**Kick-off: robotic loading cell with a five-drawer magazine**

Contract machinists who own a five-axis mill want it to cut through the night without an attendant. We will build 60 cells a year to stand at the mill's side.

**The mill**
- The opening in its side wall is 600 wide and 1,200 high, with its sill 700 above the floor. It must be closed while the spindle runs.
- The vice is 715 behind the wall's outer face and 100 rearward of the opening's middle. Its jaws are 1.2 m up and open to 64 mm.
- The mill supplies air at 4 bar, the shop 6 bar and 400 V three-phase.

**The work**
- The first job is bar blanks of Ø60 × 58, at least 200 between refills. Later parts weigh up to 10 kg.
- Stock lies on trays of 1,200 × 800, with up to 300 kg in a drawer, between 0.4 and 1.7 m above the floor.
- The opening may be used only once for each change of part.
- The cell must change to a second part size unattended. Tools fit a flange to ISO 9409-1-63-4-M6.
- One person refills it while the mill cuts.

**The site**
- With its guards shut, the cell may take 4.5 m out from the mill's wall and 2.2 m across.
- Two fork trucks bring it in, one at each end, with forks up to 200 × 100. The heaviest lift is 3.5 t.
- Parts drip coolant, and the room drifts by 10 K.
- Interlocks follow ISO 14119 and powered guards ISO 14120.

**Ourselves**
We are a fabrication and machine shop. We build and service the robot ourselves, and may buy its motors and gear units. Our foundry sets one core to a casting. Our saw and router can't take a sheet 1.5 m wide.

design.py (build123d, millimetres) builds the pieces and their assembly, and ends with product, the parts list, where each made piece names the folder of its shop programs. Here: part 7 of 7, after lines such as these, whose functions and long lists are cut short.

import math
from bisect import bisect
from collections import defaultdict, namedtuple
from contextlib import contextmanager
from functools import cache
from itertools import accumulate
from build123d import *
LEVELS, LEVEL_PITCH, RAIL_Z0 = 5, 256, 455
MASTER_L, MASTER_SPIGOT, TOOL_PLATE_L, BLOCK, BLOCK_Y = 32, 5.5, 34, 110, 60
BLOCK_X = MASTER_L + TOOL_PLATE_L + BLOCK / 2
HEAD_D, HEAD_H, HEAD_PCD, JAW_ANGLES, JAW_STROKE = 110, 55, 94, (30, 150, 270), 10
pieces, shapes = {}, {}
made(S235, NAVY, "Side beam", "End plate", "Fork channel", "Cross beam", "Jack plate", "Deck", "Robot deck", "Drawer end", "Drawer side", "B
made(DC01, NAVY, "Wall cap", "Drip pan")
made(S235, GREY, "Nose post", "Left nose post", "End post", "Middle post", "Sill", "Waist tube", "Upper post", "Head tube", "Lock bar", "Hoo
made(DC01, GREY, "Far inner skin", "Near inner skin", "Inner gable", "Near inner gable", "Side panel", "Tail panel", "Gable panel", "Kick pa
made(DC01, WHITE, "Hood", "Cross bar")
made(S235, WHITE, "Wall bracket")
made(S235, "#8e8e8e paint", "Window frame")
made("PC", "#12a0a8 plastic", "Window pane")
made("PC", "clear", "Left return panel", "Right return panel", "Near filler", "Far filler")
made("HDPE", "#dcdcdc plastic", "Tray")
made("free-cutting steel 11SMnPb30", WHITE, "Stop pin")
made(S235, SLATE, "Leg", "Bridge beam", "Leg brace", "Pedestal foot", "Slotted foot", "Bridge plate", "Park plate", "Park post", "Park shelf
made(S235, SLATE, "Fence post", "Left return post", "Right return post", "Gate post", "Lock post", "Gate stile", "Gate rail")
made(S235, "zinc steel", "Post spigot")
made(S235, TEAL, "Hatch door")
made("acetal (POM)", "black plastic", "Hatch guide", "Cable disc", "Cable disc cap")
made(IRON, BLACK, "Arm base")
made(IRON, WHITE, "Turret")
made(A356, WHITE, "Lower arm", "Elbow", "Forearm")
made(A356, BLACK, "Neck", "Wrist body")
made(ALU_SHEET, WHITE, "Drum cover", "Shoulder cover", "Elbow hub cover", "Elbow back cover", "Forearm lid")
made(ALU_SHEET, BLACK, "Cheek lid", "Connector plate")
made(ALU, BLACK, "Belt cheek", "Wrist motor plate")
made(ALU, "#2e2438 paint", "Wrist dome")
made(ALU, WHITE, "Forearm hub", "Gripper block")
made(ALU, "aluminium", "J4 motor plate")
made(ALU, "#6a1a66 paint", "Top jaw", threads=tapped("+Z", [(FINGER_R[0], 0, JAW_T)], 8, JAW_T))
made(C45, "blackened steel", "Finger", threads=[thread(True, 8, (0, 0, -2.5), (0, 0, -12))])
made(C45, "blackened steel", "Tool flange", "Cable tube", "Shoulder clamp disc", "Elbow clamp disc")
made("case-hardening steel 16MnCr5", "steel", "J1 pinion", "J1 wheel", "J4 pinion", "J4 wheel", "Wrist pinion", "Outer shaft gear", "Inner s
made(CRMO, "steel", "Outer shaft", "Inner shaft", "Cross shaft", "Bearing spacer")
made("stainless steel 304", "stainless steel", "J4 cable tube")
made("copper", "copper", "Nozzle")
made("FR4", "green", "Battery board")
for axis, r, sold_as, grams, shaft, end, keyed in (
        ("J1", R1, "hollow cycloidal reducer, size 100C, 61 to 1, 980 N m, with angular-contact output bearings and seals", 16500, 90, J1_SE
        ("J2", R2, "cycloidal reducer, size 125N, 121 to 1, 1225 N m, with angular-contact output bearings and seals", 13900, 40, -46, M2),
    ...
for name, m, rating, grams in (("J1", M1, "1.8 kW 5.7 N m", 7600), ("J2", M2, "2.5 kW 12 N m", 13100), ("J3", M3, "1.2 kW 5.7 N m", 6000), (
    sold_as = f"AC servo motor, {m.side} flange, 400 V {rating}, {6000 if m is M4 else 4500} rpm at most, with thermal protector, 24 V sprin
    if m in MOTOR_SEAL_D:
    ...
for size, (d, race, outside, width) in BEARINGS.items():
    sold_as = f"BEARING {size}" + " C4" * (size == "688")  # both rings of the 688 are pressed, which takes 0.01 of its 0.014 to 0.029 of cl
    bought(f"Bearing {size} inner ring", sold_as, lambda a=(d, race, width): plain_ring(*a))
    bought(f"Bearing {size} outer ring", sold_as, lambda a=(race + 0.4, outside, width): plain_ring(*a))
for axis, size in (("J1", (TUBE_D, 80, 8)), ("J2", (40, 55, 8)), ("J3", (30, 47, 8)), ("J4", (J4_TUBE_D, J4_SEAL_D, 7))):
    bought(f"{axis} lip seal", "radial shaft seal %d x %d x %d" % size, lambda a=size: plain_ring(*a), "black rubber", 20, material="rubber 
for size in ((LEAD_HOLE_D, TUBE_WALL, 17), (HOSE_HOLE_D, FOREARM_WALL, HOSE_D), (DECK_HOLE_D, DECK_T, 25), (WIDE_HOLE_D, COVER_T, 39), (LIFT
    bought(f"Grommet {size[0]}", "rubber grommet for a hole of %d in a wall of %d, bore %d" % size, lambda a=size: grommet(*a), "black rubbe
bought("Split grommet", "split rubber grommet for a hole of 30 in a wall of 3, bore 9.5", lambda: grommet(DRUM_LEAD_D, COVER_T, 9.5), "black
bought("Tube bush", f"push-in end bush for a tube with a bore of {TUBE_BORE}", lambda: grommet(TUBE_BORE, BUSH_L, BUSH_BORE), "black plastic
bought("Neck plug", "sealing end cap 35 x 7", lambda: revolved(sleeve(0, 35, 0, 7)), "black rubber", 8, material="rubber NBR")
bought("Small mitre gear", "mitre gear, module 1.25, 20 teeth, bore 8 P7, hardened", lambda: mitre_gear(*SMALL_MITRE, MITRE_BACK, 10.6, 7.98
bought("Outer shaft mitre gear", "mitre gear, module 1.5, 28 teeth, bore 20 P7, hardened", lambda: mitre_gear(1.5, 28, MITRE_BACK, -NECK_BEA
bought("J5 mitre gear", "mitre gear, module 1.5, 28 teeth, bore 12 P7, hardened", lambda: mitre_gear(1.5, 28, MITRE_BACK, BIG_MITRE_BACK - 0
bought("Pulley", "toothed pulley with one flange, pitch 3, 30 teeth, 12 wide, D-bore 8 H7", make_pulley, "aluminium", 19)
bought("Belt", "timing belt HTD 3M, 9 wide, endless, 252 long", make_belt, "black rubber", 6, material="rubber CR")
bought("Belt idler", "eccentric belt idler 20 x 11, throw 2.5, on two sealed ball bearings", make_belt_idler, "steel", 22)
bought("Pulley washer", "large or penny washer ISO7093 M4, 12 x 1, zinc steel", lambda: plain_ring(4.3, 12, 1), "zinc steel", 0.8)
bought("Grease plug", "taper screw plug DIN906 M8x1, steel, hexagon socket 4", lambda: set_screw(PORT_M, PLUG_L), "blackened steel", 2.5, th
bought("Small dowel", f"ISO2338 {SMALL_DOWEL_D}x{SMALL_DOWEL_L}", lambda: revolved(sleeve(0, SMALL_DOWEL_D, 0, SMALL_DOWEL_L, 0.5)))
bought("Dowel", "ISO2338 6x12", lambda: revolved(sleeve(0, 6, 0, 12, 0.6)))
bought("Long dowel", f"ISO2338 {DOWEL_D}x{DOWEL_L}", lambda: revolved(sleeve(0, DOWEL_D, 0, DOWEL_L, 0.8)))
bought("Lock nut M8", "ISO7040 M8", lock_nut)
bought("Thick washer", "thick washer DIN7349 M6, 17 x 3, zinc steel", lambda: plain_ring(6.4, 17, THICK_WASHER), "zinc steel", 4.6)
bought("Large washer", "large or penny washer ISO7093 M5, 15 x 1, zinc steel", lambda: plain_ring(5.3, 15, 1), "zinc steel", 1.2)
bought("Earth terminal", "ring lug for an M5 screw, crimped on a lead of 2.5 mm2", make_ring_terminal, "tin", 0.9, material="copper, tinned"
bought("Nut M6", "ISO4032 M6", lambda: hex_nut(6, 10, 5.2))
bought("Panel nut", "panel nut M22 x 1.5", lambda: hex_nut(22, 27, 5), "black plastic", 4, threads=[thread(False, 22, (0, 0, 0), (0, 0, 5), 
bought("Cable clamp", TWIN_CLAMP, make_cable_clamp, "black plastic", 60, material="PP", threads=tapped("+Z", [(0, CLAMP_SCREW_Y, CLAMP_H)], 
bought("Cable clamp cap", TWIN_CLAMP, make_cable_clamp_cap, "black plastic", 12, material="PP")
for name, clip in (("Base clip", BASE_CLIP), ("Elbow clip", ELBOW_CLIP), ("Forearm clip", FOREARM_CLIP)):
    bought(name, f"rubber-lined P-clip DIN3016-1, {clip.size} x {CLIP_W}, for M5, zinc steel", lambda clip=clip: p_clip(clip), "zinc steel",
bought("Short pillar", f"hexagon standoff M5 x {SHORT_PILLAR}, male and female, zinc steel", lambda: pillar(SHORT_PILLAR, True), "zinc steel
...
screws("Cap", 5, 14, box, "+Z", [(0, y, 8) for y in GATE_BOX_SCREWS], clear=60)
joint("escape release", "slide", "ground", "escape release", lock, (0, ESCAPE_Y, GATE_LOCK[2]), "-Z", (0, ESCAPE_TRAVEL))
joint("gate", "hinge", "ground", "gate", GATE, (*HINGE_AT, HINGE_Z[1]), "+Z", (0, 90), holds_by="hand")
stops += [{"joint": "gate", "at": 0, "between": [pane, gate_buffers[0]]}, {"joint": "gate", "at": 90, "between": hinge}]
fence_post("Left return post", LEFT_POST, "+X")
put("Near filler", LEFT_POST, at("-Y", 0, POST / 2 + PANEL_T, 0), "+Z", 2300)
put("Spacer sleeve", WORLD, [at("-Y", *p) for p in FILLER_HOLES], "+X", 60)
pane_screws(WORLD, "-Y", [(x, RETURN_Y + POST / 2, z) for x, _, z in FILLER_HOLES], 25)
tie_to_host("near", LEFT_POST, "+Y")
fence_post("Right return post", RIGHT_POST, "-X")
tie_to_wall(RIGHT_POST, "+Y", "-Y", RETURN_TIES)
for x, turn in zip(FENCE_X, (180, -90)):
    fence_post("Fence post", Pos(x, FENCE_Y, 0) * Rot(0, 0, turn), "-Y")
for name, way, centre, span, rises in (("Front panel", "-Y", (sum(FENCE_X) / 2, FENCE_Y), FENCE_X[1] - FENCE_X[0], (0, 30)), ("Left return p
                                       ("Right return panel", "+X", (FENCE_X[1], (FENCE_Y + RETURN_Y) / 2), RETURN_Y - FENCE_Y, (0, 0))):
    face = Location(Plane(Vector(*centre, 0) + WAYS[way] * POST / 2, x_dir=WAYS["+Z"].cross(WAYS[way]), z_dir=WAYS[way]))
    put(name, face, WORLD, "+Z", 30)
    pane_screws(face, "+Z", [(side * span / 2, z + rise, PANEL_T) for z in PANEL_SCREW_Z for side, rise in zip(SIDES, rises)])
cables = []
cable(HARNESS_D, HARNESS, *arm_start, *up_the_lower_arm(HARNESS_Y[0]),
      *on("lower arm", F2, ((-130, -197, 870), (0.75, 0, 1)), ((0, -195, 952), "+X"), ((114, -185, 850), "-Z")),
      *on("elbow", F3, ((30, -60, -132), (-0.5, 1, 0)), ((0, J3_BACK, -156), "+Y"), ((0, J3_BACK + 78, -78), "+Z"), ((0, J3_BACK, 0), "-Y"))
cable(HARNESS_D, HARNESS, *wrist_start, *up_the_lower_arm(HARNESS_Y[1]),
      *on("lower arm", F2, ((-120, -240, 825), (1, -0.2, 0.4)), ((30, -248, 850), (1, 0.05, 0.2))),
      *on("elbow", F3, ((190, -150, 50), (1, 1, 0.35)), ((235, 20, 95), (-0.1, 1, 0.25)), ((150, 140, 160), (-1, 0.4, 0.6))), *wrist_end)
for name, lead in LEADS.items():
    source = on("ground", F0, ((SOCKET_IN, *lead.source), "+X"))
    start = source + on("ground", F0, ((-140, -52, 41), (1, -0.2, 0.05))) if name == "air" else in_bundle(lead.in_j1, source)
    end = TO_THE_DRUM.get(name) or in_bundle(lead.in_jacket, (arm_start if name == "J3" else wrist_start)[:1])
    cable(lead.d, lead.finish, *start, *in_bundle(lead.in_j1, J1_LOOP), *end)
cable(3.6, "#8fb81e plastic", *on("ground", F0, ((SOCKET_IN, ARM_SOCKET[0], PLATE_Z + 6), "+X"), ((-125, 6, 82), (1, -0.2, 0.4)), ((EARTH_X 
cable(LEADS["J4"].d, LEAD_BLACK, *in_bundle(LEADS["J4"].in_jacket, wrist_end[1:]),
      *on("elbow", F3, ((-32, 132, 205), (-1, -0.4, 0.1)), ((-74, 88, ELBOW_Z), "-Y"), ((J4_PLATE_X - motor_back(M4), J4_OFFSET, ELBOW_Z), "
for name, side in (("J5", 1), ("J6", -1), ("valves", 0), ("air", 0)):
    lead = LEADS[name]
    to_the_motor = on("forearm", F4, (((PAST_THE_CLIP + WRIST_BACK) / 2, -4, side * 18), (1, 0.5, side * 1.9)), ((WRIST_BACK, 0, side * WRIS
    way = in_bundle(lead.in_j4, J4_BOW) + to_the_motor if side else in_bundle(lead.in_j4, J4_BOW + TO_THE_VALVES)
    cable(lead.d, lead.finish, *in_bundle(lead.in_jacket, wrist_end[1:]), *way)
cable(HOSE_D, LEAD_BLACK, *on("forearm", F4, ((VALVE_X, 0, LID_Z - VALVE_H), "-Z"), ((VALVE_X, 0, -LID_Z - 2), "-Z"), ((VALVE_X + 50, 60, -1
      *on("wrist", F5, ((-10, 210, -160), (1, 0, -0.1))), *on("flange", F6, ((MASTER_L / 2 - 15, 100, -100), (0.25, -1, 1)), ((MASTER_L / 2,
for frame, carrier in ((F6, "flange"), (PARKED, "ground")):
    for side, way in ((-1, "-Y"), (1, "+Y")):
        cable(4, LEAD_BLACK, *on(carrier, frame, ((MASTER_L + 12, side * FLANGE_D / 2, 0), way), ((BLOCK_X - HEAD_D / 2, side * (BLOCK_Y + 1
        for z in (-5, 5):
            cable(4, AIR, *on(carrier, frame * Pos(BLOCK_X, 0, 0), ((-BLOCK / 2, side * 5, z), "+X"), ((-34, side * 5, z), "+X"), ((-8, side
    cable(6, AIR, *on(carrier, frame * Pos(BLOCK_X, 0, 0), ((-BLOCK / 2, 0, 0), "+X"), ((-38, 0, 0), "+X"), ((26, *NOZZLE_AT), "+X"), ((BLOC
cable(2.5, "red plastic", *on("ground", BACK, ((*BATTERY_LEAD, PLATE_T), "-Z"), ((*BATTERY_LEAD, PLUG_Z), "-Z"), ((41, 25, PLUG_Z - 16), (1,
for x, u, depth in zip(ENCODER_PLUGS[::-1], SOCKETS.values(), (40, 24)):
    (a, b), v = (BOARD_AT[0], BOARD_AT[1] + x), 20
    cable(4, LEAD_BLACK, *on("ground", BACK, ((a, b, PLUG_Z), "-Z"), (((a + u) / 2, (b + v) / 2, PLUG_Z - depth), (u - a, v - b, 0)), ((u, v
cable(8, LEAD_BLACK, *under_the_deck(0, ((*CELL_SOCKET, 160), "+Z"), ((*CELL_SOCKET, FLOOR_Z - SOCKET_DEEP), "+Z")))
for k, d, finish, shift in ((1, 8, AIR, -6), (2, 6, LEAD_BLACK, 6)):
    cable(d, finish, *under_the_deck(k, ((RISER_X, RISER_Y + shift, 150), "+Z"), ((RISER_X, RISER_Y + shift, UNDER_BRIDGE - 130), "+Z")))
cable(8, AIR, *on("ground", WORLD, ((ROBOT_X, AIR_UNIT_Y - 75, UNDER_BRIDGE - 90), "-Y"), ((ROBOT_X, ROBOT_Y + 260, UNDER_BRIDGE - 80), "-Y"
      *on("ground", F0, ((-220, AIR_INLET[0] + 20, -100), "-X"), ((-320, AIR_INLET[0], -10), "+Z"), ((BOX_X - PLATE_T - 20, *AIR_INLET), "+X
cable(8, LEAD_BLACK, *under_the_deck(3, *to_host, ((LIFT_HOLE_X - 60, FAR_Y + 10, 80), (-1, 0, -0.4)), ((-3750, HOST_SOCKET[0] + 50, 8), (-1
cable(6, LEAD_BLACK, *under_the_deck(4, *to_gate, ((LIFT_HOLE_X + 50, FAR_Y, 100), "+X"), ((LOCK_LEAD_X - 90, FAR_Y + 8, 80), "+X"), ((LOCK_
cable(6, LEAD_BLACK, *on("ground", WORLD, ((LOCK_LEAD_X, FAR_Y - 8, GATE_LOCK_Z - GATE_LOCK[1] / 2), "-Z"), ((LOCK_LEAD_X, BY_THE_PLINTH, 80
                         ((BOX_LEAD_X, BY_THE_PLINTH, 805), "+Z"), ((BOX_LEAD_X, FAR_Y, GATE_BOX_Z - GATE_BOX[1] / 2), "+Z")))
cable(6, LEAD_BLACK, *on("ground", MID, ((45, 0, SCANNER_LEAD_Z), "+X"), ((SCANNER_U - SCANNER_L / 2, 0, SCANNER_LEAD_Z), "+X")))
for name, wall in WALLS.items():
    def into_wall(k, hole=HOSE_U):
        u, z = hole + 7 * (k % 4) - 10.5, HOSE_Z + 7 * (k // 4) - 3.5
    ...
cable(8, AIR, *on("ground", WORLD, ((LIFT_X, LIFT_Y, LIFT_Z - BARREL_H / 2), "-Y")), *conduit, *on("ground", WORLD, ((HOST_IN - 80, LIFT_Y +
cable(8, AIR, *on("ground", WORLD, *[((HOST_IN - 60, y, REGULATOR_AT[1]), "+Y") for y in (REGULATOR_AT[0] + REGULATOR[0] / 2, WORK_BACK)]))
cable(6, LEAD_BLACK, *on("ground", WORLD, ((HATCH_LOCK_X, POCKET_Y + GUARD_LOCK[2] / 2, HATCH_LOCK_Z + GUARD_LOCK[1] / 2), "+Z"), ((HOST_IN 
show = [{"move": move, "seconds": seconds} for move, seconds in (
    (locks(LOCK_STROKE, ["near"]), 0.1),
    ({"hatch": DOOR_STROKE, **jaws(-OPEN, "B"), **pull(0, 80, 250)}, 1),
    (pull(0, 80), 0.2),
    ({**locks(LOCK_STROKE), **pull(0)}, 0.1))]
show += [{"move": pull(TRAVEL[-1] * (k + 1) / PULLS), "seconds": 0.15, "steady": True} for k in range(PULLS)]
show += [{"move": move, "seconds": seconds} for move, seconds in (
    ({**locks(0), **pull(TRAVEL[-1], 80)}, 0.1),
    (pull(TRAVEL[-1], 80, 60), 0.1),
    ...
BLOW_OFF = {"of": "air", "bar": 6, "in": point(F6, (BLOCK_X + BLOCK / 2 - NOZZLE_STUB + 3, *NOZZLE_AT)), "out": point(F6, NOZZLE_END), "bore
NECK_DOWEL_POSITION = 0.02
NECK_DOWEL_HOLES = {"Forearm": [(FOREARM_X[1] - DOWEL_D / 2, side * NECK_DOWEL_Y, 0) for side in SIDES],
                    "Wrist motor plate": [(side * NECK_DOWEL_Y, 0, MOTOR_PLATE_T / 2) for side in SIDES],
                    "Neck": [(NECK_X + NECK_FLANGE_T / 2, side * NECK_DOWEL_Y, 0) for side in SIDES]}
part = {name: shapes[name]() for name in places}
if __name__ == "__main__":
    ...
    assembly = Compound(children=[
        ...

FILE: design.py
        *[place * part["J4 motor plate"] for place in places["J4 motor plate"]],  # J4 motor plate
        *[place * part["J4 cable tube"] for place in places["J4 cable tube"]],  # J4 cable tube
        *[place * part["Wrist motor stator"] for place in places["Wrist motor stator"]],  # Wrist motor stator
        *[place * part["Wrist motor rotor"] for place in places["Wrist motor rotor"]],  # Wrist motor rotor
        *[place * part["Wrist motor brake"] for place in places["Wrist motor brake"]],  # Wrist motor brake
        *[place * part["Wrist motor encoder"] for place in places["Wrist motor encoder"]],  # Wrist motor encoder
        *[place * part["Wrist motor seal"] for place in places["Wrist motor seal"]],  # Wrist motor seal
        *[place * part["J4 pinion"] for place in places["J4 pinion"]],  # J4 pinion
        *[place * part["Cap screw M4x14"] for place in places["Cap screw M4x14"]],  # Cap screw M4x14
        *[place * part["Elbow back cover"] for place in places["Elbow back cover"]],  # Elbow back cover
        *[place * part["Shoulder clamp disc"] for place in places["Shoulder clamp disc"]],  # Shoulder clamp disc
        *[place * part["Cap screw M12x45"] for place in places["Cap screw M12x45"]],  # Cap screw M12x45
        *[place * part["Shoulder cover"] for place in places["Shoulder cover"]],  # Shoulder cover
        *[place * part["Elbow clamp disc"] for place in places["Elbow clamp disc"]],  # Elbow clamp disc
        *[place * part["Cap screw M10x40"] for place in places["Cap screw M10x40"]],  # Cap screw M10x40
        *[place * part["Elbow hub cover"] for place in places["Elbow hub cover"]],  # Elbow hub cover
        *[place * part["Cable clamp"] for place in places["Cable clamp"]],  # Cable clamp
        *[place * part["Cable clamp cap"] for place in places["Cable clamp cap"]],  # Cable clamp cap
        *[place * part["Cap screw M5x25"] for place in places["Cap screw M5x25"]],  # Cap screw M5x25
        *[place * part["Forearm"] for place in places["Forearm"]],  # Forearm
        *[place * part["Grommet 22"] for place in places["Grommet 22"]],  # Grommet 22
        *[place * part["Forearm hub"] for place in places["Forearm hub"]],  # Forearm hub
        *[place * part["J4 lip seal"] for place in places["J4 lip seal"]],  # J4 lip seal
        *[place * part["Cap screw M6x30"] for place in places["Cap screw M6x30"]],  # Cap screw M6x30
        *[place * part["Wrist motor plate"] for place in places["Wrist motor plate"]],  # Wrist motor plate
        *[place * part["Bearing 684 outer ring"] for place in places["Bearing 684 outer ring"]],  # Bearing 684 outer ring
        *[place * part["Bearing 684 inner ring"] for place in places["Bearing 684 inner ring"]],  # Bearing 684 inner ring
        *[place * part["Wrist pinion"] for place in places["Wrist pinion"]],  # Wrist pinion
        *[place * part["Neck"] for place in places["Neck"]],  # Neck
        *[place * part["Bearing 6804 outer ring"] for place in places["Bearing 6804 outer ring"]],  # Bearing 6804 outer ring
        *[place * part["Bearing 6804 inner ring"] for place in places["Bearing 6804 inner ring"]],  # Bearing 6804 inner ring
        *[place * part["Outer shaft mitre gear"] for place in places["Outer shaft mitre gear"]],  # Outer shaft mitre gear
        *[place * part["Outer shaft"] for place in places["Outer shaft"]],  # Outer shaft
        *[place * part["Outer shaft gear"] for place in places["Outer shaft gear"]],  # Outer shaft gear
        *[place * part["Bearing 688 outer ring"] for place in places["Bearing 688 outer ring"]],  # Bearing 688 outer ring
        *[place * part["Bearing 688 inner ring"] for place in places["Bearing 688 inner ring"]],  # Bearing 688 inner ring
        *[place * part["Bearing 698 outer ring"] for place in places["Bearing 698 outer ring"]],  # Bearing 698 outer ring
        *[place * part["Bearing 698 inner ring"] for place in places["Bearing 698 inner ring"]],  # Bearing 698 inner ring
        *[place * part["Bearing spacer"] for place in places["Bearing spacer"]],  # Bearing spacer
        *[place * part["Small mitre gear"] for place in places["Small mitre gear"]],  # Small mitre gear
        *[place * part["Cross shaft"] for place in places["Cross shaft"]],  # Cross shaft
        *[place * part["Inner shaft"] for place in places["Inner shaft"]],  # Inner shaft
        *[place * part["Inner shaft gear"] for place in places["Inner shaft gear"]],  # Inner shaft gear
        *[place * part["Neck plug"] for place in places["Neck plug"]],  # Neck plug
        *[place * part["J5 reducer case"] for place in places["J5 reducer case"]],  # J5 reducer case
        *[place * part["J5 reducer output"] for place in places["J5 reducer output"]],  # J5 reducer output
        *[place * part["J5 reducer input"] for place in places["J5 reducer input"]],  # J5 reducer input
        *[place * part["J5 mitre gear"] for place in places["J5 mitre gear"]],  # J5 mitre gear
        *[place * part["Cap screw M5x18"] for place in places["Cap screw M5x18"]],  # Cap screw M5x18
        *[place * part["Forearm lid"] for place in places["Forearm lid"]],  # Forearm lid
        *[place * part["Valve block"] for place in places["Valve block"]],  # Valve block
        *[place * part["Button screw M4x10"] for place in places["Button screw M4x10"]],  # Button screw M4x10
        *[place * part["Long pillar"] for place in places["Long pillar"]],  # Long pillar
        *[place * part["Forearm clip"] for place in places["Forearm clip"]],  # Forearm clip
        *[place * part["Elbow clip"] for place in places["Elbow clip"]],  # Elbow clip
        *[place * part["Wrist body"] for place in places["Wrist body"]],  # Wrist body
        *[place * part["J6 reducer case"] for place in places["J6 reducer case"]],  # J6 reducer case
        *[place * part["J6 reducer output"] for place in places["J6 reducer output"]],  # J6 reducer output
        *[place * part["J6 reducer input"] for place in places["J6 reducer input"]],  # J6 reducer input
        *[place * part["Wrist dome"] for place in places["Wrist dome"]],  # Wrist dome
        *[place * part["Belt cheek"] for place in places["Belt cheek"]],  # Belt cheek
        *[place * part["Bearing 6805 outer ring"] for place in places["Bearing 6805 outer ring"]],  # Bearing 6805 outer ring
        *[place * part["Bearing 6805 inner ring"] for place in places["Bearing 6805 inner ring"]],  # Bearing 6805 inner ring
        *[place * part["Pulley"] for place in places["Pulley"]],  # Pulley
        *[place * part["Belt"] for place in places["Belt"]],  # Belt
        *[place * part["Pulley washer"] for place in places["Pulley washer"]],  # Pulley washer
        *[place * part["Belt idler"] for place in places["Belt idler"]],  # Belt idler
        *[place * part["Cap screw M4x20"] for place in places["Cap screw M4x20"]],  # Cap screw M4x20
        *[place * part["Cheek lid"] for place in places["Cheek lid"]],  # Cheek lid
        *[place * part["Cap screw M3x8"] for place in places["Cap screw M3x8"]],  # Cap screw M3x8
        *[place * part["Tool flange"] for place in places["Tool flange"]],  # Tool flange
        *[place * part["Dowel"] for place in places["Dowel"]],  # Dowel
        *[place * part["Grease plug"] for place in places["Grease plug"]],  # Grease plug
        *[place * part["Cap screw M16x40"] for place in places["Cap screw M16x40"]],  # Cap screw M16x40
        *[place * part["Changer master"] for place in places["Changer master"]],  # Changer master
        *[place * part["Cap screw M6x25"] for place in places["Cap screw M6x25"]],  # Cap screw M6x25
        *[place * part["Gripper block"] for place in places["Gripper block"]],  # Gripper block
        *[place * part["Small dowel"] for place in places["Small dowel"]],  # Small dowel
        *[place * part["Changer plate"] for place in places["Changer plate"]],  # Changer plate
        *[place * part["Gripper head"] for place in places["Gripper head"]],  # Gripper head
        *[place * part["Base jaw"] for place in places["Base jaw"]],  # Base jaw
        *[place * part["Cap screw M6x35"] for place in places["Cap screw M6x35"]],  # Cap screw M6x35
        *[place * part["Top jaw"] for place in places["Top jaw"]],  # Top jaw
        *[place * part["Finger"] for place in places["Finger"]],  # Finger
        *[place * part["Air fitting"] for place in places["Air fitting"]],  # Air fitting
        *[place * part["Nozzle"] for place in places["Nozzle"]],  # Nozzle
        *[place * part["Nozzle sleeve"] for place in places["Nozzle sleeve"]],  # Nozzle sleeve
        *[place * part["Post spigot"] for place in places["Post spigot"]],  # Post spigot
        *[place * part["Lock post"] for place in places["Lock post"]],  # Lock post
        *[place * part["Post cap"] for place in places["Post cap"]],  # Post cap
        *[place * part["Set screw M8x6"] for place in places["Set screw M8x6"]],  # Set screw M8x6
        *[place * part["Tie spacer"] for place in places["Tie spacer"]],  # Tie spacer
        *[place * part["Gate buffer"] for place in places["Gate buffer"]],  # Gate buffer
        *[place * part["Gate post"] for place in places["Gate post"]],  # Gate post
        *[place * part["Gate stile"] for place in places["Gate stile"]],  # Gate stile
        *[place * part["Gate rail"] for place in places["Gate rail"]],  # Gate rail
        *[place * part["Stile cap"] for place in places["Stile cap"]],  # Stile cap
        *[place * part["Far panel"] for place in places["Far panel"]],  # Far panel
        *[place * part["Large washer"] for place in places["Large washer"]],  # Large washer
        *[place * part["Hinge wing"] for place in places["Hinge wing"]],  # Hinge wing
        *[place * part["Hinge leaf"] for place in places["Hinge leaf"]],  # Hinge leaf
        *[place * part["Far filler"] for place in places["Far filler"]],  # Far filler
        *[place * part["Far tie"] for place in places["Far tie"]],  # Far tie
        *[place * part["Thick washer"] for place in places["Thick washer"]],  # Thick washer
        *[place * part["Gate lock"] for place in places["Gate lock"]],  # Gate lock
        *[place * part["Escape button"] for place in places["Escape button"]],  # Escape button
        *[place * part["Gate tongue"] for place in places["Gate tongue"]],  # Gate tongue
        *[place * part["Gate box"] for place in places["Gate box"]],  # Gate box
        *[place * part["Left return post"] for place in places["Left return post"]],  # Left return post
        *[place * part["Near filler"] for place in places["Near filler"]],  # Near filler
        *[place * part["Button screw M5x25"] for place in places["Button screw M5x25"]],  # Button screw M5x25
        *[place * part["Near tie"] for place in places["Near tie"]],  # Near tie
        *[place * part["Right return post"] for place in places["Right return post"]],  # Right return post
        *[place * part["Fence post"] for place in places["Fence post"]],  # Fence post
        *[place * part["Front panel"] for place in places["Front panel"]],  # Front panel
        *[place * part["Left return panel"] for place in places["Left return panel"]],  # Left return panel
        *[place * part["Right return panel"] for place in places["Right return panel"]],  # Right return panel
    ])

    product = {
        "name": "Robotic machine loading cell with a five-drawer magazine",
        "yearly": 60,
        "pieces": {name: pieces[name] for name in places},
        "bodies": bodies,
        "joins": joins,
        "joints": joints,
        "stops": stops,
        "couples": couples,
        "drives": drives,
        "tools": [{"on": head, "at": point(F6, (BLOCK_X, side * (BLOCK_Y + HEAD_H + 40), 0)), "payload_kg": 10} for head, side in (("Gripper head-1", -1), ("Gripper head-2", 1))],
        "cables": cables,
        "order": steps[0],
        "show": show,
        "carries": [{"on": [f"Tray-{LEVELS}"], "newtons": 2950}],
        "tolerances": {name: {"features": [{"at": hole, "size": "H7", "position": NECK_DOWEL_POSITION} for hole in holes]} for name, holes in NECK_DOWEL_HOLES.items()},
        "stands": False,
        "mounted": ["Host bed-1", *beams, *posts, *spigots],
        "spec": {"grams": 12740000, "volts": 400, "flows": [BLOW_OFF], "mates": [["Tool flange-1", "PCD 63"]]},
    }
